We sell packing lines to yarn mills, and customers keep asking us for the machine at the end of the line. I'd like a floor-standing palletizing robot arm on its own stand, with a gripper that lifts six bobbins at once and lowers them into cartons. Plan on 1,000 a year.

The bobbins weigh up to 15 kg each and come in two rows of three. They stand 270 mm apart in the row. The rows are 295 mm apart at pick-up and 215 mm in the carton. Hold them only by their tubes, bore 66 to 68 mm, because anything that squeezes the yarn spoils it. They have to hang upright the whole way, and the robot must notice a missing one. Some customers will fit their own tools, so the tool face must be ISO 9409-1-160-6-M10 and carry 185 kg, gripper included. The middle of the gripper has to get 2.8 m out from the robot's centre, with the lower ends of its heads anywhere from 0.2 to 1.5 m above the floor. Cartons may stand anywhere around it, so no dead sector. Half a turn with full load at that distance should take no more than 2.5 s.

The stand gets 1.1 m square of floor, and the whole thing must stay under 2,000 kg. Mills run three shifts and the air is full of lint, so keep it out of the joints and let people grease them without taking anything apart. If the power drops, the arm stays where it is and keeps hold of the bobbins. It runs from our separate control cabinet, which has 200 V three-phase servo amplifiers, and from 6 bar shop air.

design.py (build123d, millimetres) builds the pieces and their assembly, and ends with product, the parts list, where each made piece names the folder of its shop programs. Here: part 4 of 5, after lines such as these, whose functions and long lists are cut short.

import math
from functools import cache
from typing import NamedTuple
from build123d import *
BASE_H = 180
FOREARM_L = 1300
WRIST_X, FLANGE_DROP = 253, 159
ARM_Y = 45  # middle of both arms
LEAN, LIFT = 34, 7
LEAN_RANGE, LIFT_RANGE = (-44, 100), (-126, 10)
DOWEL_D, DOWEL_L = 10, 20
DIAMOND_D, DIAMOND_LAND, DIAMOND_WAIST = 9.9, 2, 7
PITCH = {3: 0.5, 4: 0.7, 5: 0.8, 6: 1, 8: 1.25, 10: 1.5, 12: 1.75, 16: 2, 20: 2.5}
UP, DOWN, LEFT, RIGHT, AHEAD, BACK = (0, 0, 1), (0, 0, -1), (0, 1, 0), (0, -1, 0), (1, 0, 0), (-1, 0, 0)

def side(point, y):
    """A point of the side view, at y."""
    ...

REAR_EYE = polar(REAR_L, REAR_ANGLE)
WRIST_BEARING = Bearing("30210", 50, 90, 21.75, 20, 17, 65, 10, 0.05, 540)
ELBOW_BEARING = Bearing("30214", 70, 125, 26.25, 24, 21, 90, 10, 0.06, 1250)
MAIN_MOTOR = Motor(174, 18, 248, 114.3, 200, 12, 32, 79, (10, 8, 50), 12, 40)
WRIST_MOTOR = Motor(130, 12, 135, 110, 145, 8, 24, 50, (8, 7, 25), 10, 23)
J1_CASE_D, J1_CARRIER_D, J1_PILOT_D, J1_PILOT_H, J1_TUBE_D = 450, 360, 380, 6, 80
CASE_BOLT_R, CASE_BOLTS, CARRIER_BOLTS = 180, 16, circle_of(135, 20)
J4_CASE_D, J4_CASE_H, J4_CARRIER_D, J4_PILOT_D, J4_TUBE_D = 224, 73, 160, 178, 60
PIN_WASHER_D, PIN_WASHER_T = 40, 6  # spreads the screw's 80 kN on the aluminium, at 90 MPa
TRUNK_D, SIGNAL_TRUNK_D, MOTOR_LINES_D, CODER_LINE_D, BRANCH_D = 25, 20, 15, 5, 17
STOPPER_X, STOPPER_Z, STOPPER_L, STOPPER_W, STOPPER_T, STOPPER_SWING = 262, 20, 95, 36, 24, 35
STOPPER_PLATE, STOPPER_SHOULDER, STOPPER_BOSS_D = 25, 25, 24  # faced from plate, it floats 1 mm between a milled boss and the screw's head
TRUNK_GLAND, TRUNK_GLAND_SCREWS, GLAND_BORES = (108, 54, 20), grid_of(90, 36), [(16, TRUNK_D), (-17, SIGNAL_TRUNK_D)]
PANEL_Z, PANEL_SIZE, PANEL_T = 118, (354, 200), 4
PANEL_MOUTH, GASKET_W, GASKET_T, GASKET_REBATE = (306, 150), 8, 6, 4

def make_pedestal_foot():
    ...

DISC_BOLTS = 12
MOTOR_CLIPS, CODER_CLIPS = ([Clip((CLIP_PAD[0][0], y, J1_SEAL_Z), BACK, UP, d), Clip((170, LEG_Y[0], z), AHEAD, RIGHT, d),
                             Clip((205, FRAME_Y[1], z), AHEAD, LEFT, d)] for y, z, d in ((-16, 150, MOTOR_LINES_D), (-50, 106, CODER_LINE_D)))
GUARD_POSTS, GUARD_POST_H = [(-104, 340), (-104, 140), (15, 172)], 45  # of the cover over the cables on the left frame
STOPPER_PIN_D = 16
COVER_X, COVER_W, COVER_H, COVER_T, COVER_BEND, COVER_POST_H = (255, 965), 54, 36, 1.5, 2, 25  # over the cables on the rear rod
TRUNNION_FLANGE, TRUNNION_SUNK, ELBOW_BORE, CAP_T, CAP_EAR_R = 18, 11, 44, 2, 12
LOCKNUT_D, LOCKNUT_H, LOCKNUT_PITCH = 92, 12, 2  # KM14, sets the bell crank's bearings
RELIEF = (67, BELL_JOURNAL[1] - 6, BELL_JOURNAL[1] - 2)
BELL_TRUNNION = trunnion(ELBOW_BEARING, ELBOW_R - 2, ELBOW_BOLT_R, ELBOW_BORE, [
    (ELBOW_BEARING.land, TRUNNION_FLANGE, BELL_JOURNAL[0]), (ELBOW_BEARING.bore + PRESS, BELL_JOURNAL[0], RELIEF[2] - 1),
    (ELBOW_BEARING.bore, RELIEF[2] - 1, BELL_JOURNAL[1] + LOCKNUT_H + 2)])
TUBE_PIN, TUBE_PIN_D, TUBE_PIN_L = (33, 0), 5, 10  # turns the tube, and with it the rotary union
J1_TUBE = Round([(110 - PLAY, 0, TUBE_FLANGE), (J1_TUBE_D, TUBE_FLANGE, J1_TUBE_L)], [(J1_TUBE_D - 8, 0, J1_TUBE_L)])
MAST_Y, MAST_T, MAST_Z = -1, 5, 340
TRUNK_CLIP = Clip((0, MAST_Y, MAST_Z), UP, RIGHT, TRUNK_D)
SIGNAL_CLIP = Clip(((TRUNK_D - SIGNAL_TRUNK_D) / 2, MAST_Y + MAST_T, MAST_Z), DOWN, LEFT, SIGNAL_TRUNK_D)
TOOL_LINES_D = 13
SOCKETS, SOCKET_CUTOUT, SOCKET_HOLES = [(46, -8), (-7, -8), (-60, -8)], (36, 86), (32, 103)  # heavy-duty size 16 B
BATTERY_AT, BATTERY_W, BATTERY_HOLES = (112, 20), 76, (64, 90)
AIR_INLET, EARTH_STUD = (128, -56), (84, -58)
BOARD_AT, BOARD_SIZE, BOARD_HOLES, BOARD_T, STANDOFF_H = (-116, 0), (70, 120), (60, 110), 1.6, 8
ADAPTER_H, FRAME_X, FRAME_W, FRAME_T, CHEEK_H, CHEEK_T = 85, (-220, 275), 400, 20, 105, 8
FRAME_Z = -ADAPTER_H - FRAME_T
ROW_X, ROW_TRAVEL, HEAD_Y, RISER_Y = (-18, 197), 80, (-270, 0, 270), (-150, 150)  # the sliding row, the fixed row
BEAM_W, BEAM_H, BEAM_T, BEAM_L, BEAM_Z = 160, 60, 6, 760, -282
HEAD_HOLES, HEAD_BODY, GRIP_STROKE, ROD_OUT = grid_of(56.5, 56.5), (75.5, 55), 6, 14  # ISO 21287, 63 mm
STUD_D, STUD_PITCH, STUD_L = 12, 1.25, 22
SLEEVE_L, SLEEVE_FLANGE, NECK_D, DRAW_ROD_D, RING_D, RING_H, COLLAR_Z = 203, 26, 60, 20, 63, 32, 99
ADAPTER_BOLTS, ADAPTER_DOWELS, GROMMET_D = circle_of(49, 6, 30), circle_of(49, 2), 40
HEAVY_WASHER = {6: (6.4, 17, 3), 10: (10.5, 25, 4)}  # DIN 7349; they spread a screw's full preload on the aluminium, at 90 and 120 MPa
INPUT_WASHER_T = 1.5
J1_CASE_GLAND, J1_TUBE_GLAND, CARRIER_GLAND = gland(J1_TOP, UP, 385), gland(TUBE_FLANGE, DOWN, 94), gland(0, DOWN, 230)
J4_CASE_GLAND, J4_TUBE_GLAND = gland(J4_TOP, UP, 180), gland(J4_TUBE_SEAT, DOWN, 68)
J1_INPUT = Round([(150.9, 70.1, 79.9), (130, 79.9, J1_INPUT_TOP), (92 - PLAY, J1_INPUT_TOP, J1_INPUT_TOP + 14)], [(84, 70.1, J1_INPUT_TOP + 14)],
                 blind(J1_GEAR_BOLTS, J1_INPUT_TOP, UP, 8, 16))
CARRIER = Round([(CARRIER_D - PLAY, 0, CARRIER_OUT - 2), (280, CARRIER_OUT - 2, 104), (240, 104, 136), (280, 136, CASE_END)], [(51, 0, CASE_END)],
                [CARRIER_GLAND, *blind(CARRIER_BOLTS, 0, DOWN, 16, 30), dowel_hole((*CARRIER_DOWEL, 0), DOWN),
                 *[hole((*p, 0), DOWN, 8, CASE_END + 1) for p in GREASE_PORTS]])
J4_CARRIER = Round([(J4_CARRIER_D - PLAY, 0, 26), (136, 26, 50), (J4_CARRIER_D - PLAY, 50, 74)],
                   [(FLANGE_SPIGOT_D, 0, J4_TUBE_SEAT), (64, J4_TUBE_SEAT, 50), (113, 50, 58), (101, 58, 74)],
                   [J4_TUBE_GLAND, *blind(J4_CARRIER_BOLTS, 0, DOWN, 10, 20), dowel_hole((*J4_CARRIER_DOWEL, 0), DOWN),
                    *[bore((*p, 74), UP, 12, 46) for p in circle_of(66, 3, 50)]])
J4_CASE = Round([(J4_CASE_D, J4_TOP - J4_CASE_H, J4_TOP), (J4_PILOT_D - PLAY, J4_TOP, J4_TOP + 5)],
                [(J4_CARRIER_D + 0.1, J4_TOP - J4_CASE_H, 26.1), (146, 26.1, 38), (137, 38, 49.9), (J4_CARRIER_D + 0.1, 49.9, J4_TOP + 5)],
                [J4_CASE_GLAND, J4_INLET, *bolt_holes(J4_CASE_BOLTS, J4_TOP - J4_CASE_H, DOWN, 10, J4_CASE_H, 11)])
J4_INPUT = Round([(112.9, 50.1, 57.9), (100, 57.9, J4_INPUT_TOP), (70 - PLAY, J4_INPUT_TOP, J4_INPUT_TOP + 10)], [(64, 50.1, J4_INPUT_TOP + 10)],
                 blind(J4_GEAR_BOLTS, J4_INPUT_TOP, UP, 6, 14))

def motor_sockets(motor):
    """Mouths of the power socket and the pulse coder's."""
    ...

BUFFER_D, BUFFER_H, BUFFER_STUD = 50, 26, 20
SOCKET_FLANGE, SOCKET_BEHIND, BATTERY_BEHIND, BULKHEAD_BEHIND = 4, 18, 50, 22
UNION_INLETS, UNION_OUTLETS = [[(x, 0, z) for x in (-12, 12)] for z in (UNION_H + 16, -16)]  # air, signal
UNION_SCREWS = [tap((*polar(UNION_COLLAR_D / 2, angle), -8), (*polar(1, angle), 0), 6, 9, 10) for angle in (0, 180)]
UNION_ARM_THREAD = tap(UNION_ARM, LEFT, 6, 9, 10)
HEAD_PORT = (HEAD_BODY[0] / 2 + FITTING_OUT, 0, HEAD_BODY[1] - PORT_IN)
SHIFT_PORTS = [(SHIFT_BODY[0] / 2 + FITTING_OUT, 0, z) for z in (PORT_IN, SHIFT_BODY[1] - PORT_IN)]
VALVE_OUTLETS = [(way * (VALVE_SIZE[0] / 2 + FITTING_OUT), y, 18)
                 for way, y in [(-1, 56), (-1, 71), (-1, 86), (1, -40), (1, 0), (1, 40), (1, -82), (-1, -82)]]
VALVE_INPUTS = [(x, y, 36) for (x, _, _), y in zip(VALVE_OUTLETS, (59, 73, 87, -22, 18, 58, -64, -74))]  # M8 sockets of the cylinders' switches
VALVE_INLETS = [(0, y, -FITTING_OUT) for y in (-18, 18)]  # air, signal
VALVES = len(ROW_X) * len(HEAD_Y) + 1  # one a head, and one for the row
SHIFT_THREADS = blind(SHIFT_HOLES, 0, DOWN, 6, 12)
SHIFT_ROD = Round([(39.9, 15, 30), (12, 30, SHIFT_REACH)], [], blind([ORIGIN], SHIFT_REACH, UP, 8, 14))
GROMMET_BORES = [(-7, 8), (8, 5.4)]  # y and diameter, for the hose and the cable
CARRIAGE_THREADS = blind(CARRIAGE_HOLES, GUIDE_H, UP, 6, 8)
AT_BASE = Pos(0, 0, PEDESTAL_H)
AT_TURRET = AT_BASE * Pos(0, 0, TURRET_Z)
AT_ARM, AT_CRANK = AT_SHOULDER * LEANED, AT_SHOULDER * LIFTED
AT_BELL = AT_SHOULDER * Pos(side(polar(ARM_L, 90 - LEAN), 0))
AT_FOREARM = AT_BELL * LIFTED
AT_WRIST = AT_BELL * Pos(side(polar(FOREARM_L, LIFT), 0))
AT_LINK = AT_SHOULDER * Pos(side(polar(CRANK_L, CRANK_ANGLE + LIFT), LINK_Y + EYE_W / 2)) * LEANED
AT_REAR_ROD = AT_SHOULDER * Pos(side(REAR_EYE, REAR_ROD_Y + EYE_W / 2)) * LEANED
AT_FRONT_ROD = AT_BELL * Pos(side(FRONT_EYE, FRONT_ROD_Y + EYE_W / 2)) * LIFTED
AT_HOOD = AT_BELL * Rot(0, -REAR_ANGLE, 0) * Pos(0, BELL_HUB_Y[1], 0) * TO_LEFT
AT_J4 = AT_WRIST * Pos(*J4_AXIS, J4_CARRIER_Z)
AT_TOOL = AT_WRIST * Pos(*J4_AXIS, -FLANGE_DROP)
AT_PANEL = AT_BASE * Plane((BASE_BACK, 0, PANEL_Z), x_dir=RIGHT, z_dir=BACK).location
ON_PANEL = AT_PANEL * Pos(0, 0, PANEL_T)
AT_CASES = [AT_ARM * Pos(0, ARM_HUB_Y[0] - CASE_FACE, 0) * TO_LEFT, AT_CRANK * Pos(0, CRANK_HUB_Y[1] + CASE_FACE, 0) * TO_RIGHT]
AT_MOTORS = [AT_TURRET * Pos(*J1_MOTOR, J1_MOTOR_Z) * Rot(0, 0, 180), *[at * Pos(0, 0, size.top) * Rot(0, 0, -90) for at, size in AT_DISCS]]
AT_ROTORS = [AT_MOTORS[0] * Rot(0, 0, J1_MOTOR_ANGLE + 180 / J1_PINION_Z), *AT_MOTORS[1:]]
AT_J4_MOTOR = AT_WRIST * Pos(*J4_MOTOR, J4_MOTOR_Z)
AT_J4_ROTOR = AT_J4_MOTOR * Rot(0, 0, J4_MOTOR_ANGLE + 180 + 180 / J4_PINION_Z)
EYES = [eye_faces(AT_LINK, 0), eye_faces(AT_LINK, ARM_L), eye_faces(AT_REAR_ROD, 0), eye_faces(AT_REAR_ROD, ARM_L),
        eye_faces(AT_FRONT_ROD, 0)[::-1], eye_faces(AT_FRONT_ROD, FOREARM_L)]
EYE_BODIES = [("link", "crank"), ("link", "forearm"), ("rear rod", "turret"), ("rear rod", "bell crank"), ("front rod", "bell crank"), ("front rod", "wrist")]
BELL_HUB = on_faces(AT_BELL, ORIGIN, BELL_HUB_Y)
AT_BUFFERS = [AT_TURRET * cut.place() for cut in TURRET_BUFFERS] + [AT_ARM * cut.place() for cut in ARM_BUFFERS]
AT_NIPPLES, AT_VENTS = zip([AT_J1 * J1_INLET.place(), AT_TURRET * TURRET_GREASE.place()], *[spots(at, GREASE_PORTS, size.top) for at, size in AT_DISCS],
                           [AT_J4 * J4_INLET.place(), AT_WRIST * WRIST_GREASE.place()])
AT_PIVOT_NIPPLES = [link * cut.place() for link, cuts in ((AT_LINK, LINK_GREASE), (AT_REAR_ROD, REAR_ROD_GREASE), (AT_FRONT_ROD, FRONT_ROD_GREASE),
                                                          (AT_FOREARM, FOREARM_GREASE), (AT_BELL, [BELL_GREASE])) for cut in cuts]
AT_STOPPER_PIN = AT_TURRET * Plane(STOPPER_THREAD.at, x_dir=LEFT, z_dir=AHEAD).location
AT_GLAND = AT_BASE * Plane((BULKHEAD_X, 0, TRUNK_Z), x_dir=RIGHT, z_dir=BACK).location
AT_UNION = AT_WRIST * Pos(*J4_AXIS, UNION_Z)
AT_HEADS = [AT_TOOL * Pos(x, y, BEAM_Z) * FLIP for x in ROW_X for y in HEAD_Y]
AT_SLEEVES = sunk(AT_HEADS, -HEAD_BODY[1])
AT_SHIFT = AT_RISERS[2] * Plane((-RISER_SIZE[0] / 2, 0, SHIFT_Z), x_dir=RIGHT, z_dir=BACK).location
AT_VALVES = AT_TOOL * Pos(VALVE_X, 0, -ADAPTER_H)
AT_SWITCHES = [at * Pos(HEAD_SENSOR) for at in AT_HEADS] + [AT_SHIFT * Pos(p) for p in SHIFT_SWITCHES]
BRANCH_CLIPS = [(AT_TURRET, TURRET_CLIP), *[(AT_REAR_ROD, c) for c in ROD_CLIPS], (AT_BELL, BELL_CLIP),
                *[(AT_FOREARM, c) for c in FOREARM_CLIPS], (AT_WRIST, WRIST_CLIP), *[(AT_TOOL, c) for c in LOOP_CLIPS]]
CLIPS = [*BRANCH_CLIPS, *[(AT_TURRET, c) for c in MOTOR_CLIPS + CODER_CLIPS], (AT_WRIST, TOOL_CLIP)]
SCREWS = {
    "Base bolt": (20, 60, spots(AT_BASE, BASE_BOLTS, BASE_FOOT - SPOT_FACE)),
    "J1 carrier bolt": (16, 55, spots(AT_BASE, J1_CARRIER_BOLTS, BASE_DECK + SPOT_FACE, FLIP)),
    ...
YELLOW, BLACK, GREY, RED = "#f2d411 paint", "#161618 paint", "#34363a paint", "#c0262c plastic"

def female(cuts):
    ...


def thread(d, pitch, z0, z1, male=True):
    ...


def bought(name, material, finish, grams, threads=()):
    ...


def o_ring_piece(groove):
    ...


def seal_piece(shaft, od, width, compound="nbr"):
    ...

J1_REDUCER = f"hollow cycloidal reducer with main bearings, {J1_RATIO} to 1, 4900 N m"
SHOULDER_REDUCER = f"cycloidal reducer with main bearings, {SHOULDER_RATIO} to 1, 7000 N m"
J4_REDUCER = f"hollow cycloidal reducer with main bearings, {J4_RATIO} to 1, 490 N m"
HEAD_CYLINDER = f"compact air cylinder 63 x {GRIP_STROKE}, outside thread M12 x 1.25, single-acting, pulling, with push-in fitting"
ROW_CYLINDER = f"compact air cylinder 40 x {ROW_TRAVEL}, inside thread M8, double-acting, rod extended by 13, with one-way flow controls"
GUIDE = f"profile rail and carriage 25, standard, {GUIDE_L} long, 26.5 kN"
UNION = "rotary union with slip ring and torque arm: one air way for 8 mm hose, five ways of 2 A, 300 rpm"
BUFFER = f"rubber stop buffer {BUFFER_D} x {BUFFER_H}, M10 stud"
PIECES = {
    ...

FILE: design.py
    "J1 reducer input": bought(J1_REDUCER, "steel", "steel", 4700, female(J1_INPUT.cuts)),
    "Shoulder reducer carrier": bought(SHOULDER_REDUCER, "steel", "steel", 68000, female(CARRIER.cuts)),
    "Shoulder reducer case": bought(SHOULDER_REDUCER, "steel", BLACK, 27000),
    "Shoulder reducer input": bought(SHOULDER_REDUCER, "steel", "steel", 1500),
    "J4 reducer carrier": bought(J4_REDUCER, "steel", "steel", 7500, female(J4_CARRIER.cuts)),
    "J4 reducer case": bought(J4_REDUCER, "steel", BLACK, 10500, female(J4_CASE.cuts)),
    "J4 reducer input": bought(J4_REDUCER, "steel", "steel", 1900, female(J4_INPUT.cuts)),
    "J1 tube seal": seal_piece(J1_TUBE_D, 100, 10),
    "J4 tube seal": seal_piece(J4_TUBE_D, 80, 8),
    "Input seal": seal_piece(50, 72, 8, "fkm"),
    "Input washer": bought(f"sealing ring 12 x 18 x {INPUT_WASHER_T}, copper, DIN 7603", "copper", "copper", 2),
    "J1 case O-ring": o_ring_piece(J1_CASE_GLAND),
    "J1 tube O-ring": o_ring_piece(J1_TUBE_GLAND),
    "Shoulder O-ring": o_ring_piece(CARRIER_GLAND),
    "J4 case O-ring": o_ring_piece(J4_CASE_GLAND),
    "J4 tube O-ring": o_ring_piece(J4_TUBE_GLAND),
    "Elbow shield": bought(f"grease shield ring {ELBOW_BEARING.name} JV", "zinc steel", "zinc steel", 19),
    "Wrist shield": bought(f"grease shield ring {WRIST_BEARING.name} JV", "zinc steel", "zinc steel", 10),
    "Bell shield": bought(f"grease shield ring {ELBOW_BEARING.name} AV", "zinc steel", "zinc steel", 22),
    "End cover": bought("sealing end cover 68 x 8, nbr on steel", "rubber", "black rubber", 35),
    "Rod pin washer": bought(f"hardened heavy washer DIN 7349, 17 x {PIN_WASHER_D} x {PIN_WASHER_T}", "steel", "blackened steel", 48),
    "Stopper pin": bought(f"shoulder screw {STOPPER_PIN_D} x {STOPPER_SHOULDER}, M12, ISO 7379, 12.9", "steel", "blackened steel", 85, thread(12, PITCH[12], -4, -18)),
    "Cover post": bought(f"hexagon standoff M5 x {COVER_POST_H}, male-female, stud 10 long", "zinc steel", "zinc steel", 11,
                         thread(5, PITCH[5], 0, -10) + thread(5, PITCH[5], COVER_POST_H, COVER_POST_H - 10, False)),
    "Cable bush": bought(f"push-in tube end bush with bell mouth, for a {ELBOW_BORE} mm bore", "PA6", "black plastic", 28),
    "Trunk bush": bought(f"push-in tube end bush with bell mouth, for a {J1_TUBE.inside[0][0]} mm bore", "PA6", "black plastic", 45),
    "Guard post": bought(f"hexagon standoff M6 x {GUARD_POST_H}, male-female, stud 10 long", "zinc steel", "zinc steel", 30,
                         thread(6, PITCH[6], 0, -10) + thread(6, PITCH[6], GUARD_POST_H, GUARD_POST_H - 12, False)),
    **{name: bought("hardened heavy washer DIN 7349, {} x {} x {}".format(*HEAVY_WASHER[d]), "steel", "zinc steel", grams)
       for name, d, grams in (("Gripper washer", 10, 13), ("Head washer", 6, 5))},
    "Tube pin": bought(f"hardened dowel pin {TUBE_PIN_D} x {TUBE_PIN_L}", "steel", "ground steel", 1.5),
    "Head sensor": bought("magnetic position sensor for a cylinder's slot, 24 V, 0 to 10 V, repeatable to 0.1 mm, with clamp screw and side lead with M8 plug",
                          "PA6", "black plastic", 3),  # its lead is weighed with the harness
    "Trunk gland": bought(f"split flange cable gland, IP54, with gasket and rubber inserts for {TRUNK_D} and {SIGNAL_TRUNK_D} mm", "PA6-GF30", "black plastic", 130),
    "Panel gasket": bought(f"self-adhesive EPDM foam strip {GASKET_W - 1} x {GASKET_T}", "foam", "black rubber", 6),
    "Tool grommet": bought(f"slit rubber grommet for a {GROMMET_D} mm hole, with two bores", "rubber", "black rubber", 35),
    "Union stator": bought(UNION, "aluminium", "black anodised aluminium", 350, female([UNION_ARM_THREAD])),
    "Union rotor": bought(UNION, "stainless steel", "stainless steel", 600, female(UNION_SCREWS)),
    "Union screw": {"bought": "ISO4026 M6x8"},
    "Cylinder switch": bought("magnetic cylinder switch for a slot, 24 V PNP, with clamp screw and side lead with M8 plug", "PA6", "black plastic", 8),
    "Locknut": bought("self-locking shaft nut KM14, M70 x 2", "steel", "steel", 240, thread(ELBOW_BEARING.bore, LOCKNUT_PITCH, 0, LOCKNUT_H, False)),
    "Cap screw": {"bought": "ISO7380 M5x10", "finish": "blackened steel"},
    "Nyloc nut": {"bought": "ISO7040 M6"},
    "Collar screw": {"bought": "ISO4026 M8x16"},
    "Dowel": bought(f"hardened dowel pin {DOWEL_D} x {DOWEL_L}", "steel", "ground steel", 12),
    **{name: bought(f"hardened and ground diamond dowel pin {DOWEL_D} x {DOWEL_L}, shank to m6, head {DIAMOND_D}", "steel", "ground steel", 10)
       for name in ("Tool dowel", "Diamond pin")},
    "Buffer plate": bought(BUFFER, "steel", "zinc steel", 50, thread(10, PITCH[10], 0, -BUFFER_STUD)),
    "Buffer": bought(BUFFER, "rubber", "black rubber", 55),
    "Grease nipple": bought("grease nipple M10x1, DIN 71412 A, straight", "zinc steel", "zinc steel", 6, thread(10, 1, 0, -5.5)),
    "Pivot nipple": bought("grease nipple M6, DIN 71412 A, straight", "zinc steel", "zinc steel", 3, thread(6, 1, 0, -5.5)),
    "Grease valve": bought("grease relief valve M10x1, taper thread, opens at 0.2 bar", "zinc steel", "zinc steel", 11, thread(10, 1, 0, -8)),
    # Long legs let a straight driver past the loop. Band and liner are drawn as one
    **{name: bought(f"P-clip {d} mm with long legs, band 15 wide, rubber-lined steel, M6", "zinc steel", "zinc steel", grams) for name, d, grams in (
        ("Trunk clip", TRUNK_D, 21), ("Motor line clip", MOTOR_LINES_D, 13), ("Cable clip", BRANCH_D, 14), ("Tool line clip", TOOL_LINES_D, 12),
        ("Signal trunk clip", SIGNAL_TRUNK_D, 16), ("Coder line clip", CODER_LINE_D, 7))},
    "Power socket A": bought("heavy-duty modular panel connector, size 16 B, 500 V: 8 contacts of 70 A for 16 mm2", "aluminium", "grey paint", 340),
    "Power socket B": bought("heavy-duty modular panel connector, size 16 B, 500 V: 6 contacts of 70 A for 16 mm2, 6 of 16 A", "aluminium", "grey paint", 320),
    "Panel socket": bought("heavy-duty modular panel connector, size 16 B, 500 V: 4 contacts of 40 A, 6 of 16 A, 24 of 10 A in screened modules",
                           "aluminium", "grey paint", 260),
    "Battery case": bought("panel battery case with 4 D cells, 6 V, with leads", "ABS", "black plastic", 700),
    "Air bulkhead": bought("push-in bulkhead fitting, 8 mm hose, M16 x 1", "brass", "nickel", 35, thread(16, 1, 0, -BULKHEAD_BEHIND)),
    "Bulkhead nut": bought("panel nut M16 x 1", "brass", "nickel", 8, thread(16, 1, 0, 5, False)),
    "Standoff": bought("hexagon standoff M3 x 8, male-female, stud 4 long", "brass", "nickel", 2, thread(3, 0.5, 0, -PANEL_T) + thread(3, 0.5, STANDOFF_H, 2, False)),
    "Guide rail": bought(GUIDE, "steel", "ground steel", 710),
    "Carriage": bought(GUIDE, "steel", "steel", 510, female(CARRIAGE_THREADS)),
    "Row cylinder": bought(ROW_CYLINDER, "aluminium", "aluminium", 620, female(SHIFT_THREADS)),
    "Row piston": bought(ROW_CYLINDER, "stainless steel", "stainless steel", 140, female(SHIFT_ROD.cuts)),
    "Head cylinder": bought(HEAD_CYLINDER, "aluminium", "aluminium", 650),
    "Head piston": bought(HEAD_CYLINDER, "stainless steel", "stainless steel", 170,
                          thread(STUD_D, STUD_PITCH, HEAD_BODY[1] + ROD_OUT, HEAD_BODY[1] + ROD_OUT + STUD_L)),
    "Grip ring": bought(f"hollow rubber spring {RING_D} x {DRAW_ROD_D} x {RING_H}, 45 Shore A", "rubber", "dark grey rubber", 100),
    "Valve terminal": bought(f"pneumatic valve terminal, {VALVES} bistable 5/2 solenoid valves, 24 V DC 1 W, 6 analogue and 2 switch inputs, "
                             "check valve, pressure switch, M12 plug", "aluminium", "aluminium", 1600),
}
PIECES["Bell trunnion"]["threads"] = thread(ELBOW_BEARING.bore, LOCKNUT_PITCH, RELIEF[2], BELL_TRUNNION.outside[-1][2])


# ---------------------------------------------------------------- bodies and joins
def one(*pieces, number=1):
    return [f"{piece}-{number}" for piece in pieces]


def some(piece, *numbers):
    return [f"{piece}-{n}" for n in numbers]


def span(piece, first, last):
    return some(piece, *range(first, last + 1))


def every(*kinds):
    return [copy for kind in kinds for copy in span(kind, 1, len(SCREWS[kind][2]))]


def motor_frame(prefix, n):
    return one(*[f"{prefix} {part}" for part in ("stator", "brake", "encoder", "cap")], number=n)


def clips(*numbers):
    return some("Cable clip", *numbers) + some("Clip screw", *numbers)


def row_of_heads(row):
    first = 3 * row + 1
    fixed = [span(piece, first, first + 2) for piece in ("Head cylinder", "Head sleeve", "Head collar", "Collar screw", "Grip ring", "Head sensor")]
    fixed += [span(piece, 12 * row + 1, 12 * row + 12) for piece in ("Head screw", "Head washer")]
    return [f"Row beam-{row + 1}", *span("Beam bolt", 4 * row + 1, 4 * row + 4), *span("Gripper washer", 4 * row + 17, 4 * row + 20), *sum(fixed, [])]


HEADS = range(1, len(AT_HEADS) + 1)
SHOULDER_INPUT = ("Shoulder reducer input", "Input washer", "Input draw bolt")
LINE_CLIPS, TOOL_CLIP_SCREW = span("Motor line clip", 1, 3) + span("Coder line clip", 1, 3), f"Clip screw-{len(CLIPS)}"
BODIES = {
    "base": ["Base-1"],
    "turret": [
        *one("Turret", "J2 disc", "J3 disc", "J1 reducer case", "J1 case O-ring", "J1 tube seal", "Trunk bracket", "Nyloc nut"),
        *[copy for piece in ("Shoulder reducer carrier", "Shoulder O-ring", "Input seal") for copy in span(piece, 1, 2)], *LINE_CLIPS,
        *[copy for n in (1, 2, 3) for copy in motor_frame("Motor", n)],
        *[copy for piece in ("Motor O-ring", "Grease nipple", "Grease valve") for copy in span(piece, 1, 3)],
        *span("Buffer", 1, 5), *span("Buffer plate", 1, 5), *span("Diamond pin", 2, 6), *one("Stopper block", "Stopper pin"), *every("Stopper bolt"),
        *every("Turret bolt", "J2 carrier bolt", "J3 carrier bolt", "Disc bolt", "Motor bolt", "Mast screw", "Trunk screw", "Guard screw"),
        *clips(1), *one("Trunk clip", "Signal trunk clip", "Turret cover"), *span("Clip screw", len(BRANCH_CLIPS) + 1, len(CLIPS) - 1), *span("Guard post", 1, 3)],
    "stopper": ["Stopper-1"],
    "lower arm": [
        *one("Lower arm", "Shoulder reducer case", "Elbow trunnion", "Bell trunnion", "Bell shield", "Locknut", "Elbow cap"),
        *span("Case bolt", 1, CASE_BOLTS), *span("Trunnion bolt", 1, 12), *span("Cap screw", 1, 3),
        *span("Elbow bearing cone", 1, 4), *span("Elbow shim", 1, 2), *span("Buffer", 6, 9), *span("Buffer plate", 6, 9), *span("Cable bush", 1, 2)],
    "crank": ["Crank-1", "Shoulder reducer case-2", *span("Case bolt", CASE_BOLTS + 1, 2 * CASE_BOLTS)],
    "link": ["Drive link-1", *span("Pivot seal", 7, 8)],
    "forearm": ["Forearm-1", *clips(6, 7), *span("Pivot nipple", 7, 10),
                *[f"{pivot} {part}-{n}" for pivot in ("Elbow", "Wrist") for part in ("bearing cup", "seal", "shield") for n in (1, 2)]],
    "bell crank": ["Bell crank-1", "Hood-1", *every("Hood screw"), *span("Elbow bearing cup", 3, 4), "Elbow seal-3", "End cover-5", "Pivot nipple-11", *clips(5)],
    "rear rod": ["Rear rod-1", *span("End cover", 1, 2), *clips(2, 3, 4), "Cable cover-1", *span("Cover post", 1, 3), *span("Cap screw", 10, 12)],
    "front rod": ["Front rod-1", *span("End cover", 3, 4)],
    "wrist": [
        *one("Wrist housing", "J4 reducer case", "J4 case O-ring", "J4 tube seal", "J4 motor O-ring", "Wrist bracket", "Tool line clip"),
        *[copy for piece in ("Wrist trunnion", "Wrist cap", "Wrist bearing cone", "Wrist shim") for copy in span(piece, 1, 2)], *span("Trunnion bolt", 13, 24),
        *span("Cap screw", 4, 9), *every("J4 case bolt", "J4 motor screw"), *every("Bracket screw"), "Grease nipple-4", "Grease valve-4",
        *motor_frame("J4 motor", 1), *clips(8), TOOL_CLIP_SCREW, "Nyloc nut-2", "Union stator-1"],
    "flange": [
        *one("Tool flange", "J4 reducer carrier", "J4 cable tube", "Gripper adapter", "Tool dowel", "Gripper plate", "Row cylinder", "Valve terminal"),
        *[copy for piece in ("Gripper cheek", "Guide rail", "Fixed riser") for copy in span(piece, 1, 2)], *row_of_heads(1), *clips(9), "J4 tube O-ring-1",
        *every("Flange bolt", "Tool bolt", "Frame bolt", "Guide screw", "Row cylinder screw", "Valve screw", "Cheek screw"),
        *one("Union rotor", "Tool grommet", "Tube pin"), *span("Union screw", 1, 2), *span("Cylinder switch", 1, 2),
        *span("Diamond pin", 7, 8), "Dowel-1", *span("Gripper washer", 1, 16)],
    "sliding row": [*span("Carriage", 1, 2), *span("Sliding riser", 1, 2), "Row piston-1", *every("Carriage screw", "Row rod screw"),
                    *row_of_heads(0), *clips(10)],
    "J1 gear": [*one("J1 centre gear", "J1 reducer input"), *every("J1 gear screw")],
    "J4 gear": [*one("J4 centre gear", "J4 reducer input"), *every("J4 gear screw")],
    "J1 rotor": one("Motor rotor", "Motor key", "J1 pinion", "J1 pinion washer", "J1 draw bolt"),
    "J4 rotor": one("J4 motor rotor", "J4 motor key", "J4 pinion", "J4 pinion washer", "J4 draw bolt"),
    **{f"J{n} rotor": one("Motor rotor", "Motor key", number=n) + one(*SHOULDER_INPUT, number=n - 1) for n in (2, 3)},
    **{f"plunger {n}": one("Head piston", "Draw rod", "Head nose", "Nose screw", number=n) for n in HEADS},
}
PRESSED = [
    ("J1 tube seal-1", "Turret-1"), ("J4 tube seal-1", "Wrist housing-1"), ("Input seal-1", "J2 disc-1"), ("Input seal-2", "J3 disc-1"),
    *[(copy, "Forearm-1") for piece in ("Elbow bearing cup", "Elbow seal", "Wrist bearing cup", "Wrist seal") for copy in span(piece, 1, 2)],
    *[(copy, "Bell crank-1") for copy in ("Elbow bearing cup-3", "Elbow bearing cup-4", "Elbow seal-3", "End cover-5")],
    ("Elbow bearing cone-1", "Elbow trunnion-1"), *[(copy, "Bell trunnion-1") for copy in span("Elbow bearing cone", 2, 4)],
    *zip(span("Wrist bearing cone", 1, 2), span("Wrist trunnion", 1, 2)), *[(pin, "Gripper adapter-1") for pin in one("Tool dowel", "Dowel")],
    *zip(span("Diamond pin", 1, 8), one("Base", "Turret", "J2 disc", "J2 disc", "J3 disc", "J3 disc", "Tool flange", "Gripper adapter")),
    ("Tube pin-1", "Tool flange-1"), *[(bush, "J1 cable tube-1") for bush in span("Trunk bush", 1, 2)],
    *zip(span("Rod pin", 1, 4), one("Turret", "Bell crank", "Bell crank", "Wrist housing")),
    *[(bush, "Bell trunnion-1") for bush in span("Cable bush", 1, 2)], ("Tool grommet-1", "Gripper plate-1"),
]
SENSORS = span("Head sensor", 1, 6) + span("Cylinder switch", 1, 2)
CLAMPED = list(zip(SENSORS, span("Head cylinder", 1, 6) + 2 * ["Row cylinder-1"]))
for eye, (outer, inner) in enumerate(EYE_BODIES, 1):
    pin = [f"Link pin-{eye}", *span("Link pin screw", 6 * eye - 5, 6 * eye)] if eye < 3 else one("Rod pin", "Rod pin washer", "Rod pin bolt", number=eye - 2)
    cups, cones = (span(f"Pivot bearing {part}", 2 * eye - 1, 2 * eye) for part in ("cup", "cone"))
    far_seal = f"Pivot seal-{eye + 6}" if eye < 3 else f"End cover-{eye - 2}"
    BODIES[outer] += [*cups, *one("Pivot seal", "Pivot nipple", number=eye)]
    BODIES[inner] += [*cones, *pin, *one("Pivot shim", "Pivot spacer", number=eye)] + [f"Cone spacer-{eye}"] * (eye < 3)
    PRESSED += [(copy, BODIES[outer][0]) for copy in (*cups, f"Pivot seal-{eye}", far_seal)] + [(cone, pin[0]) for cone in cones]
WELDED = [  # MAG fillet welds; the seats of the base's four feet are milled in one plane afterwards
    *[(leg, plate) for leg in span("Pedestal leg", 1, 4) for plate in ("Pedestal foot-1", "Pedestal top-1")],
    *[(f"Pedestal rail-{n}", f"Pedestal leg-{leg}") for n in (1, 2, 3, 4) for leg in (n, n % 4 + 1)],
]


def hinge(name, on, moves, at, axis=LEFT, **more):
    return {"name": name, "type": "hinge", "on": on, "moves": moves, "at": tuple(at.position), "axis": axis, **more}

# The controller keeps the angle between the arms within 21 to 165 degrees: each of J2 and J3 has its whole range with the other set part of the way.
# Rubber buffers stand up to 3 degrees behind these limits and those of J2 and J3; the stopper stands behind J1's.
JOINTS = [
    hinge("J1", "base", "turret", AT_TURRET, UP, range=[-180, 180]),
    hinge("stopper", "turret", "stopper", AT_STOPPER_PIN * Pos(0, 0, STOPPER_SHOULDER / 2), AHEAD, range=[-STOPPER_SWING, STOPPER_SWING]),
    hinge("J2", "turret", "lower arm", AT_CASES[0], range=[a - LEAN for a in LEAN_RANGE], after={"J3": 32}),
    hinge("J3", "turret", "crank", AT_CASES[1], range=[LIFT - a for a in LIFT_RANGE[::-1]], after={"J2": 26}),
    hinge("elbow", "lower arm", "forearm", AT_BELL * Pos(0, ARM_Y, 0)),
    hinge("link pivot", "crank", "link", AT_LINK),
    hinge("bell pivot", "lower arm", "bell crank", BELL_HUB[0]),
    hinge("rear rod pivot", "turret", "rear rod", AT_REAR_ROD),
    hinge("front rod pivot", "bell crank", "front rod", AT_FRONT_ROD),
    hinge("wrist pivot", "forearm", "wrist", AT_WRIST * Pos(0, ARM_Y, 0)),
    hinge("J4", "wrist", "flange", AT_J4, UP, range=[-360, 360]),
    hinge("J1 gear", "turret", "J1 gear", AT_TURRET, UP),
    hinge("J1 rotor", "turret", "J1 rotor", AT_MOTORS[0], UP),
    hinge("J2 rotor", "turret", "J2 rotor", AT_MOTORS[1]),
    hinge("J3 rotor", "turret", "J3 rotor", AT_MOTORS[2]),
    hinge("J4 gear", "wrist", "J4 gear", AT_J4, UP),
    hinge("J4 rotor", "wrist", "J4 rotor", AT_J4_MOTOR, UP),
    {"name": "row", "type": "slide", "on": "flange", "moves": "sliding row", "at": tuple(AT_SHIFT.position), "axis": BACK, "range": [0, ROW_TRAVEL]},
    *[{"name": f"grip {n}", "type": "slide", "on": "sliding row" if n < 4 else "flange", "moves": f"plunger {n}", "at": tuple(at.position),
       "axis": UP, "range": [0, GRIP_STROKE]} for n, at in zip(HEADS, AT_SLEEVES)],
]


# ---------------------------------------------------------------- order of assembly
def put(copies, way=UP, travel=120):
    return {"put": [copies] if isinstance(copies, str) else copies, "from": tuple(way), "travel": travel}


def group(name, first, *steps):
    return {"group": name, "steps": [{"put": [first] if isinstance(first, str) else first}, *steps]}


def outward(at):
    return tuple(at.z_axis.direction)


def bearing_in(prefix, n, way):
    return put(one(f"{prefix} bearing cup", f"{prefix} bearing cone", number=n), way)


def nipple_steps(*numbers):
    return [put(f"Pivot nipple-{n}", outward(AT_PIVOT_NIPPLES[n - 1]), 15) for n in numbers]


def eye_steps(*eyes):
    steps = []
    for n in eyes:
        near, far = (outward(at) for at in EYES[n - 1])
        far_side = [put(f"Cone spacer-{n}", far), bearing_in("Pivot", 2 * n, far)] if n < 3 else [put(f"Pivot bearing cup-{2 * n}", far)]
        steps += [bearing_in("Pivot", 2 * n - 1, near), *far_side,
                  *[put(f"Pivot {part}-{n}", near) for part in ("seal", "shim", "spacer")], *nipple_steps(n)]
    return steps


def trunnion_steps(trunnions, shims, first_bolt):
    steps = []
    for n, (copy, way) in enumerate(zip(trunnions, (RIGHT, LEFT))):
        name, bolt = f"shimmed {copy.lower().strip('@')}", first_bolt + 6 * n
        steps += [group(name, copy, put(f"{shims}-{n + 1}", -Vector(way))), put(f"@{name}", way, 150), put(span("Trunnion bolt", bolt, bolt + 5), way)]
    return steps


def rod_pin_steps(*pins):
    """The far cone is pressed against the pin's head on the bench; the near one is backed by its shim, its spacer and the boss."""
    steps = []
    for n in pins:
        near, far = (outward(at) for at in EYES[n + 1])
        steps += [group(f"rod pin {n}", f"Rod pin-{n}", put(f"Pivot bearing cone-{2 * n + 4}", near)),
                  put(f"@rod pin {n}", far, 120), put(f"Rod pin washer-{n}", near, 100), put(f"Rod pin bolt-{n}", near, 100), put(f"End cover-{n}", far, 20)]
    return steps


def buffer_steps(*numbers):
    return [put(one("Buffer plate", "Buffer", number=n), outward(AT_BUFFERS[n - 1]), 30) for n in numbers]


def clip_steps(*numbers):
    copies = span("Cable clip", 1, len(BRANCH_CLIPS)) + LINE_CLIPS
    ways = [outward(at * clip.place()) for at, clip in CLIPS]
    return [put(copy, ways[n - 1], 30) for n in numbers for copy in (copies[n - 1], f"Clip screw-{n}")]


def motor_steps(joint, prefix, n, at, on_shaft, bolts):
    out = at.z_axis.direction
    return [group(f"{joint} motor", [*motor_frame(prefix, n), f"{prefix} rotor-{n}"], put(f"{prefix} key-{n}", at.x_axis.direction, 30),
                  *[put(copy, -out, 160) for copy in on_shaft]),
            put(f"{prefix} O-ring-{n}", out), put(f"@{joint} motor", out, 240), put(bolts, out, 300)]


def row_group(row):
    steps = []
    for n in range(3 * row + 1, 3 * row + 4):
        steps += [put(one("Head cylinder", "Head piston", number=n), DOWN), put(f"Draw rod-{n}", DOWN),
                  put(f"Head sleeve-{n}", DOWN, 260), *[put(span(piece, 4 * n - 3, 4 * n)) for piece in ("Head washer", "Head screw")],
                  put(f"Head collar-{n}", DOWN, 160), put(f"Collar screw-{n}", AHEAD, 40),
                  *[put(f"{piece}-{n}", DOWN) for piece in ("Grip ring", "Head nose", "Nose screw")]]
        steps.append(put(f"Head sensor-{n}", AHEAD, 20))
    return group(f"row {row + 1}", f"Row beam-{row + 1}", *steps)


ALONG_ARM, BEHIND_ARM = tuple(AT_ARM.x_axis.direction), outward(AT_ARM)
ORDER = [
    {"put": ["Pedestal foot-1"]}, put(span("Pedestal leg", 1, 4)), put(span("Pedestal rail", 1, 4)), put("Pedestal top-1"),
    group("J1 reducer", one("J1 reducer carrier", "J1 reducer case", "J1 reducer input"),
          put("J1 tube O-ring-1", DOWN), put("J1 cable tube-1", DOWN, 240), put("J1 centre gear-1"), put(every("J1 gear screw")), put("J1 case O-ring-1")),
    group("base", "Base-1", put("Diamond pin-1"), put("Panel gasket-1", BACK)), put("@base"), put(every("Base bolt")),
    group("turret", "Turret-1", put(["J1 tube seal-1", "Diamond pin-2"], DOWN), put("@J1 reducer", DOWN, 240), put(every("Turret bolt"), DOWN, 160),
          *buffer_steps(1, 2, 3, 4, 5), put(one("Grease nipple", "Grease valve"), RIGHT),
          put("Stopper-1", DOWN), put("Stopper pin-1", AHEAD, 200), put("Stopper block-1", DOWN), put(every("Stopper bolt"), DOWN)),
    put("@turret"), put(every("J1 carrier bolt"), DOWN, 220),
    put("Trunk bush-1", DOWN, 200), put("Trunk bush-2"),
    group("crank", "Crank-1", put(one("Shoulder reducer case", "Shoulder reducer carrier", number=2), LEFT),
          put(span("Case bolt", CASE_BOLTS + 1, 2 * CASE_BOLTS), LEFT), put("Shoulder O-ring-2", LEFT)),
    {"put": ["@crank"], "path": [[0, -80, 0], [0, 0, 600]]},
    group("left disc", "J3 disc-1", put(span("Diamond pin", 5, 6), RIGHT)), group("right disc", "J2 disc-1", put(span("Diamond pin", 3, 4), LEFT)),
    put("@left disc", LEFT), put(span("Disc bolt", DISC_BOLTS + 1, 2 * DISC_BOLTS), LEFT), put(every("J3 carrier bolt"), LEFT),
    put(["Input seal-2", "Grease nipple-3", "Grease valve-3"], LEFT),
    put("Lower arm-1", ALONG_ARM, 600), *buffer_steps(6, 7, 8, 9),
    put(one("Shoulder reducer case", "Shoulder reducer carrier"), RIGHT, 240), put(span("Case bolt", 1, CASE_BOLTS), RIGHT, 200),
    put("Shoulder O-ring-1", RIGHT), put("@right disc", RIGHT), put(span("Disc bolt", 1, DISC_BOLTS), RIGHT), put(every("J2 carrier bolt"), RIGHT),
    put(["Input seal-1", "Grease nipple-2", "Grease valve-2"], RIGHT),
    put("Trunk bracket-1"), put(every("Mast screw")),
    *motor_steps("J1", "Motor", 1, AT_ROTORS[0], one("J1 pinion", "J1 pinion washer", "J1 draw bolt"), span("Motor bolt", 1, 4)),
    *motor_steps("J2", "Motor", 2, AT_ROTORS[1], one(*SHOULDER_INPUT), span("Motor bolt", 5, 8)),
    *motor_steps("J3", "Motor", 3, AT_ROTORS[2], one(*SHOULDER_INPUT, number=2), span("Motor bolt", 9, 12)),
    group("forearm", "Forearm-1", *nipple_steps(7, 8, 9, 10),
          *[step for prefix in ("Elbow", "Wrist") for n, way in ((1, RIGHT), (2, LEFT))
            for step in (put(f"{prefix} shield-{n}", way), bearing_in(prefix, n, way), put(f"{prefix} seal-{n}", way))]),
    put("@forearm", ALONG_ARM, 300),
    group("bell trunnion", "Bell trunnion-1", put("Cable bush-1", RIGHT), put("Cable bush-2", LEFT)),
    *trunnion_steps(["Elbow trunnion-1", "@bell trunnion"], "Elbow shim", 1),
    group("link", "Drive link-1", *eye_steps(1, 2), put(span("Pivot seal", 7, 8), LEFT)),
    put("@link", BEHIND_ARM, 250), put(span("Link pin", 1, 2), LEFT, 160), put(every("Link pin screw"), LEFT, 40),
    group("front rod", "Front rod-1", *eye_steps(5, 6)),
    group("bell crank", "Bell crank-1", bearing_in("Elbow", 3, RIGHT), put("Elbow seal-3", RIGHT), bearing_in("Elbow", 4, LEFT),
          put("@front rod", RIGHT), *rod_pin_steps(3), put("End cover-5", LEFT), *nipple_steps(11)),
    put("@bell crank", LEFT, 160), put("Bell shield-1", LEFT), put("Locknut-1", LEFT),
    group("rear rod", "Rear rod-1", *eye_steps(3, 4)), put("@rear rod", LEFT), *rod_pin_steps(1, 2),
    group("J4 reducer", one("J4 reducer carrier", "J4 reducer case", "J4 reducer input"),
          put("J4 centre gear-1"), put(every("J4 gear screw")), put("J4 case O-ring-1")),
    group("tool flange", "Tool flange-1", put(["Diamond pin-7", "Tube pin-1"])),
    group("wrist", "Wrist housing-1", put("@J4 reducer", DOWN), put(every("J4 case bolt"), DOWN),
          put("J4 tube O-ring-1", DOWN), put("J4 cable tube-1", DOWN, 180), put("@tool flange", DOWN), put(every("Flange bolt"), DOWN),
          put(["J4 tube seal-1", "Grease valve-4"]), put("Grease nipple-4", outward(AT_NIPPLES[3])), put("Wrist bracket-1"), put(span("Bracket screw", 1, 2)),
          put(one("Union rotor", "Union stator")), *[put(f"Union screw-{n}", cut.way, 20) for n, cut in enumerate(UNION_SCREWS, 1)], put("Bracket screw-3", LEFT),
          *motor_steps("J4", "J4 motor", 1, AT_J4_ROTOR, one("J4 pinion", "J4 pinion washer", "J4 draw bolt"), every("J4 motor screw"))),
    put("@wrist", AHEAD, 200),
    *trunnion_steps(span("Wrist trunnion", 1, 2), "Wrist shim", 13),
    *rod_pin_steps(4),
    put(["Elbow cap-1", "Wrist cap-1"], RIGHT), put(span("Cap screw", 1, 6), RIGHT), put("Wrist cap-2", LEFT), put(span("Cap screw", 7, 9), LEFT),
    group("adapter", "Gripper adapter-1", put("Tool dowel-1"), put(["Dowel-1", "Diamond pin-8"], DOWN)),
    put("@adapter", DOWN), put(span("Gripper washer", 1, 6), DOWN), put(every("Tool bolt"), DOWN),
    group("frame", "Gripper plate-1", put(one("Valve terminal", "Tool grommet")), put(every("Valve screw"))),
    put("@frame", DOWN), put(span("Gripper washer", 7, 12), DOWN), put(span("Frame bolt", 1, 6), DOWN),
    *[put(one("Guide rail", "Carriage", number=n), DOWN) for n in (1, 2)], put(some("Guide screw", 1, 2, 4, 5, 6, 8), DOWN),
    {**put(some("Guide screw", 3, 7), DOWN), "aside": {carriage: [-ROW_TRAVEL, 0, 0] for carriage in span("Carriage", 1, 2)}},
    put(span("Sliding riser", 1, 2), DOWN), put(every("Carriage screw"), DOWN, 160),
    put(span("Fixed riser", 1, 2), DOWN), put(span("Gripper washer", 13, 16), UP, 50), put(span("Frame bolt", 7, 10), UP, 50),
    put(one("Row cylinder", "Row piston"), DOWN), put(every("Row cylinder screw"), AHEAD), put(every("Row rod screw"), BACK),
    put(span("Cylinder switch", 1, 2), RIGHT, 20),
    put("Gripper cheek-1", RIGHT), put(span("Cheek screw", 1, 5), RIGHT), put("Gripper cheek-2", LEFT), put(span("Cheek screw", 6, 10), LEFT),
    row_group(0), put("@row 1", DOWN), row_group(1), put("@row 2", DOWN), put(span("Gripper washer", 17, 24), DOWN), put(every("Beam bolt"), DOWN),
    # The harnesses are laid here, and each clip is closed round them; those in the forearm are reached through its lower windows
    put("Trunk gland-1", BACK, 260), put(every("Gland screw"), BACK, 260),
    put("Trunk clip-1", RIGHT, 20), put("Signal trunk clip-1", UP, 30), put("Trunk screw-1", RIGHT, 25), put("Nyloc nut-1", LEFT, 20),
    *clip_steps(*range(1, len(CLIPS))),
    put("Tool line clip-1", RIGHT, 20), put(TOOL_CLIP_SCREW, RIGHT, 20), put("Nyloc nut-2", LEFT, 15),
    put(span("Cover post", 1, 3), LEFT), put("Cable cover-1", LEFT), put(span("Cap screw", 10, 12), LEFT),
    put(span("Guard post", 1, 3), LEFT), put("Turret cover-1", LEFT), put(every("Guard screw"), LEFT),
    {"put": ["Base cover-1"], "path": [[0, 0, -200], [700, 0, 0]]}, put(span("Cap screw", 13, 18), DOWN, 60),
    put("Hood-1", LEFT), put(every("Hood screw"), LEFT),
    group("panel", "Connector panel-1", put(one("Power socket A", "Power socket B", "Panel socket", "Battery case", "Air bulkhead"), BACK),
          put(every("Socket screw"), BACK),
          put(["Bulkhead nut-1", "Earth screw-1", *span("Standoff", 1, 4)], AHEAD), put("Nyloc nut-3", BACK),
          put("Coder board-1", AHEAD), put(every("Board screw"), AHEAD)),
    put("@panel", BACK), put(every("Panel screw"), BACK),
]


# ---------------------------------------------------------------- wiring
# The controller stands in a cabinet of its own, with the amplifiers, the brake outputs and the two-channel stop circuit that cuts both.
#   200 V, three phases, from one amplifier a motor: power socket A -> J1, J2; B -> J3 (sleeved PTFE cores, 16 mm2, on 70 A contacts);
#     the signal socket's 40 A module -> J4 (screened cable, 1.5 mm2)
#     amplifiers, contacts and cores bear the current of rated torque without end, 36 A, and 90 A for seconds (J4: 11 and 28 A)
#     J1 to J3 have a trunk of their own, which then gives off 14 W a metre; hose, coder cables and J4's cable share the other, with 5
#   90 V DC, 0.5 A a brake, from the brake outputs: the 16 A modules -> two more cores to each motor; the brakes close without it
#   earth: a contact beside its phases -> each motor's frame; power socket B -> the panel's earth screw
#   5 V, 0.6 A, and a serial pair for each pulse coder: signal socket -> coder board -> screened coder cables
#   screens: each cable's drain wire has a pin of its own, and is earthed at the panel; the coders' through the board's standoffs
#   6 V from four D cells, under 1 mA: battery case -> fuse and diode on the coder board -> coder cables
#   24 V, 0.5 A, and the valves' serial pair: signal socket -> screened tool cable -> slip ring -> valve terminal, whose valves stay set without power
#   air, 6 bar: bulkhead -> 8 mm hose -> rotary union -> valve terminal -> 6 mm hoses -> cylinders
#   two cylinder switches -> the terminal's switch inputs: one at each end of the row's travel
#   six position sensors -> its analogue inputs: under 1 mm of stroke a head is open; from 2.5 to 5.4 its ring has stopped in a tube of 66 to 68;
#     over 5.7 it is empty, or has dropped its bobbin
def where(link, *point):
    return tuple(round(v, 1) for v in (link * Pos(*point)).position)


def toward(link, way):
    return tuple(round(v, 3) for v in (link * Pos(way)).position - link.position)


def led(link, *points):
    return [where(link, point) for point in points]


def end(copy, by, link, point, out, **more):
    return {"on": copy, "by": by, "at": where(link, point), "out": toward(link, out), **more}


def held(copy, screw):
    link, clip = CLIPS[screw - 1]
    return {"by": copy, "at": where(link, clip.middle().position), "along": toward(link, clip.along), "after": f"Clip screw-{screw}"}


def breakout(link, point, along):
    return {"at": where(link, point), "along": toward(link, Vector(along).normalized())}


def trunk_holds(n, copy, clip):
    """The gland in the base, and the clip on the turret's mast."""
    return {"t1": {"by": "Trunk gland-1", **breakout(AT_GLAND, (GLAND_BORES[n][0], 0, TRUNK_GLAND[2] / 2), DOWN), "after": "Gland screw-4"},
            "t2": {"by": copy, **breakout(AT_TURRET, clip.middle().position, UP), "after": "Nyloc nut-1"}}


def trunk_run(n, length):
    """One bend inside the base, then straight up J1's axis."""
    y = -GLAND_BORES[n][0]
    return sleeved("t1", length, *led(AT_BASE, (-120, y, 38), (-20, y, 76), (0, y, BASE_H), (0, y, 380)), "t2")


def socket_end(n, copy, pins, amps, mm2):
    return end("Connector panel-1", f"heavy-duty {pins}", ON_PANEL, (*SOCKETS[n], -SOCKET_BEHIND), DOWN, drawn=copy, amps=amps, mm2=mm2,
               keyed="coding pins", fitted_in_place=True)


# Each motor: its pieces, their number, its place and size, and the way that its cables leave
MOTORS = {1: ("Motor", 1, AT_MOTORS[0], MAIN_MOTOR, DOWN), 2: ("Motor", 2, AT_MOTORS[1], MAIN_MOTOR, BACK),
          3: ("Motor", 3, AT_MOTORS[2], MAIN_MOTOR, BACK), 4: ("J4 motor", 1, AT_J4_MOTOR, WRIST_MOTOR, LEFT)}


def power_end(joint):
    prefix, n, at, motor, leaves = MOTORS[joint]
    return end(f"{prefix} stator-{n}", f"M{motor.socket} 8", at, motor_sockets(motor)[0], AHEAD, exit=leaves, fitted_in_place=joint == 4)


def coder_end(joint):
    prefix, n, at, motor, leaves = MOTORS[joint]
    return end(f"{prefix} cap-{n}", "M12 8", at, motor_sockets(motor)[1], AHEAD, exit=leaves, fitted_in_place=joint == 4)


def motor_cores(n, amps, phase_pin, brake_pin):
    """Net, pin of the panel's socket, pin of the motor, colour and current."""
    cores = [(f"U{n}", "brown", amps), (f"V{n}", "black", amps), (f"W{n}", "grey", amps), (f"PE{n}", "green-yellow", 0),
             (f"BK{n}+", "white", 0.5), (f"BK{n}-", "blue", 0.5)]
    pins = [*range(phase_pin, phase_pin + 4), brake_pin, brake_pin + 1]
    return [[net, str(pins[k]), str(k + 1), colour, load] for k, (net, colour, load) in enumerate(cores)]


def motor_wires(n, socket, phase_pin):
    """Fine-stranded single cores, which bend and twist through J1 better than a jacketed cable would."""
    ways = 4 * [(socket, 16)] + 2 * [("power B", 0.75)]
    return [[net, f"{plug}.{start}", f"m{n}.{finish}", f"{mm2} mm2 PTFE flex 600 V {colour}", load]
            for (plug, mm2), (net, start, finish, colour, load) in zip(ways, motor_cores(n, 36, phase_pin, 5 + 2 * n))]


def coder_cable(n):
    pairs = [("+5V", "red 0.25 mm2", 0.15), ("GND", "black 0.25 mm2", 0.15), ("VBAT", "pink", 0.001),
             (f"A{n}", "green", 0.02), (f"B{n}", "yellow", 0.02), ("GND", "grey", 0.001), ("SHIELD", "drain", 0)]
    return {"kind": "6x0.14 screened twisted-pair robot cable", "d": 5, "from": f"b{n}", "to": f"e{n}",
            "cores": [[net, str(pin), str(pin), colour, load] for pin, (net, colour, load) in enumerate(pairs, 1)]}


def tool_cable(start, finish, first_pin=1):
    cores = [("+24V", "brown", 0.5), ("LINK A", "white", 0.02), ("0V", "blue", 0.5), ("LINK B", "black", 0.02), ("SHIELD", "drain", 0)]
    return {"kind": "4x0.25 screened twisted-pair robot cable", "d": 5.4, "from": start, "to": finish,
            "cores": [[net, str(first_pin + k), str(k + 1), colour, load] for k, (net, colour, load) in enumerate(cores)]}


def switch_ends(n):
    return {f"input{n}": end("Valve terminal-1", "M8 4", AT_VALVES, VALVE_INPUTS[n], AHEAD if VALVE_INPUTS[n][0] > 0 else BACK, keyed="numbered sleeve"),
            f"switch{n}": end(SENSORS[n], "lead", AT_SWITCHES[n], (0, 0, 0), AHEAD)}


def switch_lead(n):
    """The M8 plug's pins as in IEC 60947-5-2: 1 supply, 3 return, 4 signal."""
    return {"kind": "3x0.14 robot cable", "d": 3, "from": f"input{n}", "to": f"switch{n}",
            "cores": [["+24V", "1", "1", "brown", 0.02], ["0V", "3", "2", "blue", 0.02], [f"IN{n + 1}", "4", "3", "black", 0.01]]}


def hose(start, finish):
    return {"kind": "blue PU hose 6x4", "d": 6, "from": start, "to": finish}


def outlet(n):
    return end("Valve terminal-1", "fitting", AT_VALVES, VALVE_OUTLETS[n], AHEAD if VALVE_OUTLETS[n][0] > 0 else BACK)


def head_port(n):
    return end(f"Head cylinder-{n + 1}", "fitting", AT_HEADS[n], HEAD_PORT, AHEAD)


def on_beam(n, point, along):
    return {"by": "tape", "on": f"Row beam-{n}", **breakout(AT_TOOL, point, along)}  # a cable tie on a self-adhesive mount


def sleeved(*via, cover="sleeve"):
    return {"via": list(via), "cover": cover}


def tool_line(name, n, plug, length, cable):
    """It hangs from the union's rotor through J4's tube, and turns with the tool."""
    y, _ = GROMMET_BORES[n]
    return {"name": name, "after": "Frame bolt-6",
            "ends": {"union": end("Union rotor-1", "lead", AT_UNION, UNION_OUTLETS[n], DOWN),
                     "valves": end("Valve terminal-1", plug, AT_VALVES, VALVE_INLETS[n], DOWN)},
            "holds": {"grommet": {"by": "Tool grommet-1", **breakout(AT_TOOL, (0, y, FRAME_Z + FRAME_T / 2), DOWN)}},
            "runs": [["union", 275, "grommet", length, *led(AT_TOOL, (66, 1.5 * y, -185)), "valves"]], "cables": [cable]}


def fixed_head_lines(n, y, lengths):
    over = led(AT_TOOL, (280, 0.25 * y, -76))
    return {"name": f"Hose {n + 1}", "ends": {"valve": outlet(n), "port": head_port(n), **switch_ends(n)},
            "holds": {"tie": on_beam(2, (ROW_X[1] + BEAM_W / 2 + 4, y, BEAM_Z + 40), DOWN)},
            "runs": [["valve", lengths[0], *over, "tie", 110, "port"], [f"input{n}", lengths[1], *over, "tie", 105, f"switch{n}"]],
            "cables": [hose("valve", "port"), switch_lead(n)]}


def row_lines(n, port, x, length):
    """The hose of one end of the row's cylinder, and the lead of that end's switch."""
    def way(z):
        return led(AT_TOOL, (x, -140, z), ((x + 100) / 2, -250, z - 48))

    return [{"name": f"Hose {n + 1}", "after": "Cheek screw-10", "ends": {"valve": outlet(n), "port": end("Row cylinder-1", "fitting", AT_SHIFT, port, AHEAD)},
             "runs": [["valve", 335, *way(-62), "port"]], "cables": [hose("valve", "port")]},
            {"name": f"Switch {n + 1}", "after": "Cheek screw-10", "ends": switch_ends(n),
             "runs": [[f"input{n}", length, *way(-48), f"switch{n}"]], "cables": [switch_lead(n)]}]


SIGNALS = [("+5V", "red", 0.6), ("GND", "black", 0.6),
           *[(f"{line}{n}", colour, 0.02) for n in (1, 2, 3, 4) for line, colour in zip("AB", ("green", "yellow"))], ("SHIELD", "drain", 0)]
POWER_HARNESS = {  # both harnesses are threaded from the turret; the sockets' inserts and J4's plugs go on afterwards
    "name": "Power",
    "after": "Beam bolt-8",
    "ends": {
        "power A": socket_end(0, "Power socket A-1", 8, 70, 16),
        "power B": socket_end(1, "Power socket B-1", 12, 70, 16),  # 7 to 12 are the brakes' 16 A contacts
        "earth": end("Earth screw-1", "ring M6", AT_PANEL, (*EARTH_STUD, 0), AHEAD, row=AHEAD),
        **{f"m{n}": power_end(n) for n in (1, 2, 3)},
    },
    "holds": {**trunk_holds(0, "Trunk clip-1", TRUNK_CLIP), **{f"k{n}": held(f"Motor line clip-{n}", len(BRANCH_CLIPS) + n) for n in (1, 2, 3)}},
    "runs": [
        sleeved("power A", 280, "t1"), sleeved("power B", 280, "t1"),
        ["power B", 235, *led(AT_BASE, (-425, -35, 130)), "earth"],
        trunk_run(0, 802),
        sleeved("t2", 420, *led(AT_TURRET, (-35, -26, 385), (-68, -34, 330), (-62, -24, 160)), "k1", 350, *led(AT_TURRET, (-215, -90, 160)), "m1"),
        sleeved("t2", 545, *led(AT_TURRET, (25, -55, 395), (50, -100, 330), (45, -150, 200), (50, -225, 155), (105, -245, 150)), "k2",
                340, *led(AT_TURRET, (240, -380, 180)), "m2"),
        sleeved("t2", 755, *led(AT_TURRET, (50, -22, 395), (105, -25, 335), (122, -5, 260), (100, 70, 195), (72, 170, 186), (72, 272, 200), (122, 322, 172)), "k3",
                340, *led(AT_TURRET, (260, 450, 180)), "m3"),
    ],
    "wires": [["PE", "power B.5", "earth.1", "16 mm2 PTFE flex 600 V green-yellow"],
              *motor_wires(1, "power A", 1), *motor_wires(2, "power A", 5), *motor_wires(3, "power B", 1)],
}
ROBOT_HARNESS = {
    "name": "Robot",
    "after": "Beam bolt-8",
    "ends": {
        "signal": socket_end(2, "Panel socket-1", 34, 40, 6),  # 1 to 4 are J4's 40 A contacts; from 5 they bear 16 A, from 11 10 A
        "air": end("Air bulkhead-1", "fitting", ON_PANEL, (*AIR_INLET, -BULKHEAD_BEHIND), DOWN),
        "board": {"board": "Coder board-1", "ref": "J1"},
        **{f"b{n}": {"board": "Coder board-1", "ref": f"J{n + 1}", "keyed": f"sleeve marked J{n}, and its length"} for n in MOTORS},
        **{f"e{n}": coder_end(n) for n in MOTORS},
        "m4": power_end(4),
        "tool air": end("Union stator-1", "fitting", AT_UNION, UNION_INLETS[0], UP),
        "valves": end("Union stator-1", "M12 5", AT_UNION, UNION_INLETS[1], UP),
    },
    "holds": {
        **trunk_holds(1, "Signal trunk clip-1", SIGNAL_CLIP),
        **{f"c{n}": held(f"Cable clip-{n}", n) for n in range(1, 9)},
        **{f"k{n}": held(f"Coder line clip-{n}", len(BRANCH_CLIPS) + len(MOTOR_CLIPS) + n) for n in (1, 2, 3)},
        "tool": held("Tool line clip-1", len(CLIPS)),
        "coders": breakout(AT_BASE, (-370, 66, 112), (4, -2, -1)),
        "mast": {"tie": "Trunk bracket-1", **breakout(AT_TURRET, (98, MAST_Y + MAST_T + 9.5, 228), DOWN)},
        "y3": {"body": "turret", **breakout(AT_TURRET, (22, 255, 204), LEFT)},
        "y4": {"body": "wrist", **breakout(AT_WRIST, (335, 20, 85), (2, -2, 1))},
    },
    "runs": [
        ["signal", 280, "t1"], ["air", 310, "t1"], sleeved("coders", 160, "t1", cover="ties"),
        ["signal", 225, *led(AT_BASE, (-392, 75, 130)), "board"],
        *[[f"b{n}", length, "coders"] for n, length in enumerate((115, 115, 125, 135), 1)],
        trunk_run(1, 830),
        ["t2", 440, *led(AT_TURRET, (-22, -12, 390), (-42, -44, 330), (-55, -46, 150)), "k1", 405, *led(AT_TURRET, (-200, -120, 170)), "e1"],
        ["t2", 660, *led(AT_TURRET, (15, -25, 430), (35, -95, 400), (32, -150, 230), (40, -225, 130), (105, -240, 106)), "k2",
         440, *led(AT_TURRET, (240, -380, 160)), "e2"],
        sleeved("t2", 300, *led(AT_TURRET, (58, 18, 405), (114, 16, 345)), "mast", 315, *led(AT_TURRET, (74, 70, 166), (40, 160, 172)), "y3",
                245, *led(AT_TURRET, (-20, 325, 260)), "c1", cover="grey sleeve"),
        ["y3", 260, *led(AT_TURRET, (100, 322, 140)), "k3", 405, *led(AT_TURRET, (260, 450, 160)), "e3"],
        sleeved("c1", 600, *led(AT_TURRET, (-90, 380, 500), (-70, 450, 640)), "c2", 343, "c3", 343, "c4",
                600, *led(AT_BELL, side(REAR_EYE, 460)), "c5", cover="grey sleeve"),
        sleeved("c5", 1235, *led(AT_HOOD, (110, 0, 84), (45, 0, 76), (0, 0, 20), (0, 0, -230)),
                *led(AT_FOREARM, (20, 40, 55), (130, 40, 150), (330, 36, 195)), "c6", 520, *led(AT_FOREARM, (760, 36, 100)), "c7",
                436, *led(AT_FOREARM, (1160, ARM_Y, 0), (FOREARM_L, ARM_Y, -15)), "c8", cover="grey sleeve"),
        ["c8", 245, *led(AT_WRIST, (235, 54, 22), (305, 50, 40)), "y4"], ["y4", 155, "m4"], ["y4", 150, "e4"],
        ["c8", 165, *led(AT_WRIST, (215, 70, 26)), "tool"],
        ["tool", 210, *led(AT_WRIST, (WRIST_X - 8, 45, 175)), "tool air"], ["tool", 220, *led(AT_WRIST, (WRIST_X + 8, 45, 200)), "valves"],
    ],
    "cables": [
        *[coder_cable(n) for n in (1, 2, 3, 4)],
        {"kind": "10x0.14 screened twisted-pair cable", "d": 5.8, "from": "signal", "to": "board",
         "cores": [[net, str(10 + pin), str(pin), colour, amps] for pin, (net, colour, amps) in enumerate(SIGNALS, 1)]},
        {"kind": "6x1.5 PTFE screened robot cable", "d": 9.2, "from": "signal", "to": "m4", "cores": [*motor_cores(4, 11, 1, 5), ["PE", "7", "7", "drain", 0]]},
        tool_cable("signal", "valves", 23),
        {"kind": "black PU hose 8x5", "d": 8, "from": "air", "to": "tool air"},
    ],
}
HARNESSES = [
    POWER_HARNESS,
    ROBOT_HARNESS,
    {"name": "Battery", "after": "Board screw-4",
     "ends": {"cells": end("Battery case-1", "lead", ON_PANEL, (BATTERY_AT[0], BATTERY_AT[1] + 20, -BATTERY_BEHIND), DOWN),
              "board": {"board": "Coder board-1", "ref": "J6"}},
     "runs": [sleeved("cells", 315, *led(AT_BASE, (-415, 0, 180)), "board", cover="twisted")],
     "wires": [["BATT", "cells.1", "board.1", "AWG24 red", 0.001], ["GND", "cells.2", "board.2", "AWG24 black", 0.001]]},
    tool_line("Tool hose", 0, "fitting", 235, {"kind": "black PU hose 8x5", "d": 8, "from": "union", "to": "valves"}),
    tool_line("Tool cable", 1, "M12 5", 240, tool_cable("union", "valves")),
    {"name": "Sliding row hoses", "after": "Beam bolt-8",
     "ends": {name: place for n in range(3) for name, place in {f"valve{n}": outlet(n), f"head{n}": head_port(n), **switch_ends(n)}.items()},
     "holds": {"frame": held("Cable clip-9", 9), "beam": held("Cable clip-10", 10),
               "tie": on_beam(1, (50, -110, BEAM_Z - 4), RIGHT)},
     "runs": [*[[f"valve{n}", 278, *led(AT_TOOL, (0, VALVE_OUTLETS[n][1] + 12, -72)), "frame"] for n in range(3)],
              sleeved("frame", 560, *led(AT_TOOL, (-350, 75, -180)), "beam", cover="spiral"),
              ["beam", 305, *led(AT_TOOL, (40, 60, -292)), "tie", 205, *led(AT_TOOL, (85, -235, -318)), "head0"],
              ["beam", 265, *led(AT_TOOL, (50, 80, -320), (88, 35, -328)), "head1"],
              ["beam", 330, *led(AT_TOOL, (50, 120, -305), (88, 230, -322)), "head2"],
              *[[f"input{n}", 248 + 4 * n, *led(AT_TOOL, (-10, VALVE_INPUTS[n][1] + 10, -52), (-150, 62, -70)), "frame"] for n in range(3)],
              ["tie", 180, *led(AT_TOOL, (60, -225, -305)), "switch0"],
              ["beam", 215, *led(AT_TOOL, (35, 75, -305), (55, 40, -309)), "switch1"],
              ["beam", 330, *led(AT_TOOL, (35, 125, -296), (60, 260, -305)), "switch2"]],
     "cables": [cable for n in range(3) for cable in (hose(f"valve{n}", f"head{n}"), switch_lead(n))]},
    *[fixed_head_lines(n, y, lengths) for n, y, lengths in zip((3, 4, 5), HEAD_Y, ((385, 380), (260, 255), (385, 365)))],
    *row_lines(6, SHIFT_PORTS[0], 235, 390),
    *row_lines(7, SHIFT_PORTS[1], 35, 360),
]


if __name__ == "__main__":
    assembly = Compound(children=[
        Pos(0, 0, 0) * make_pedestal_foot(),  # Pedestal foot-1
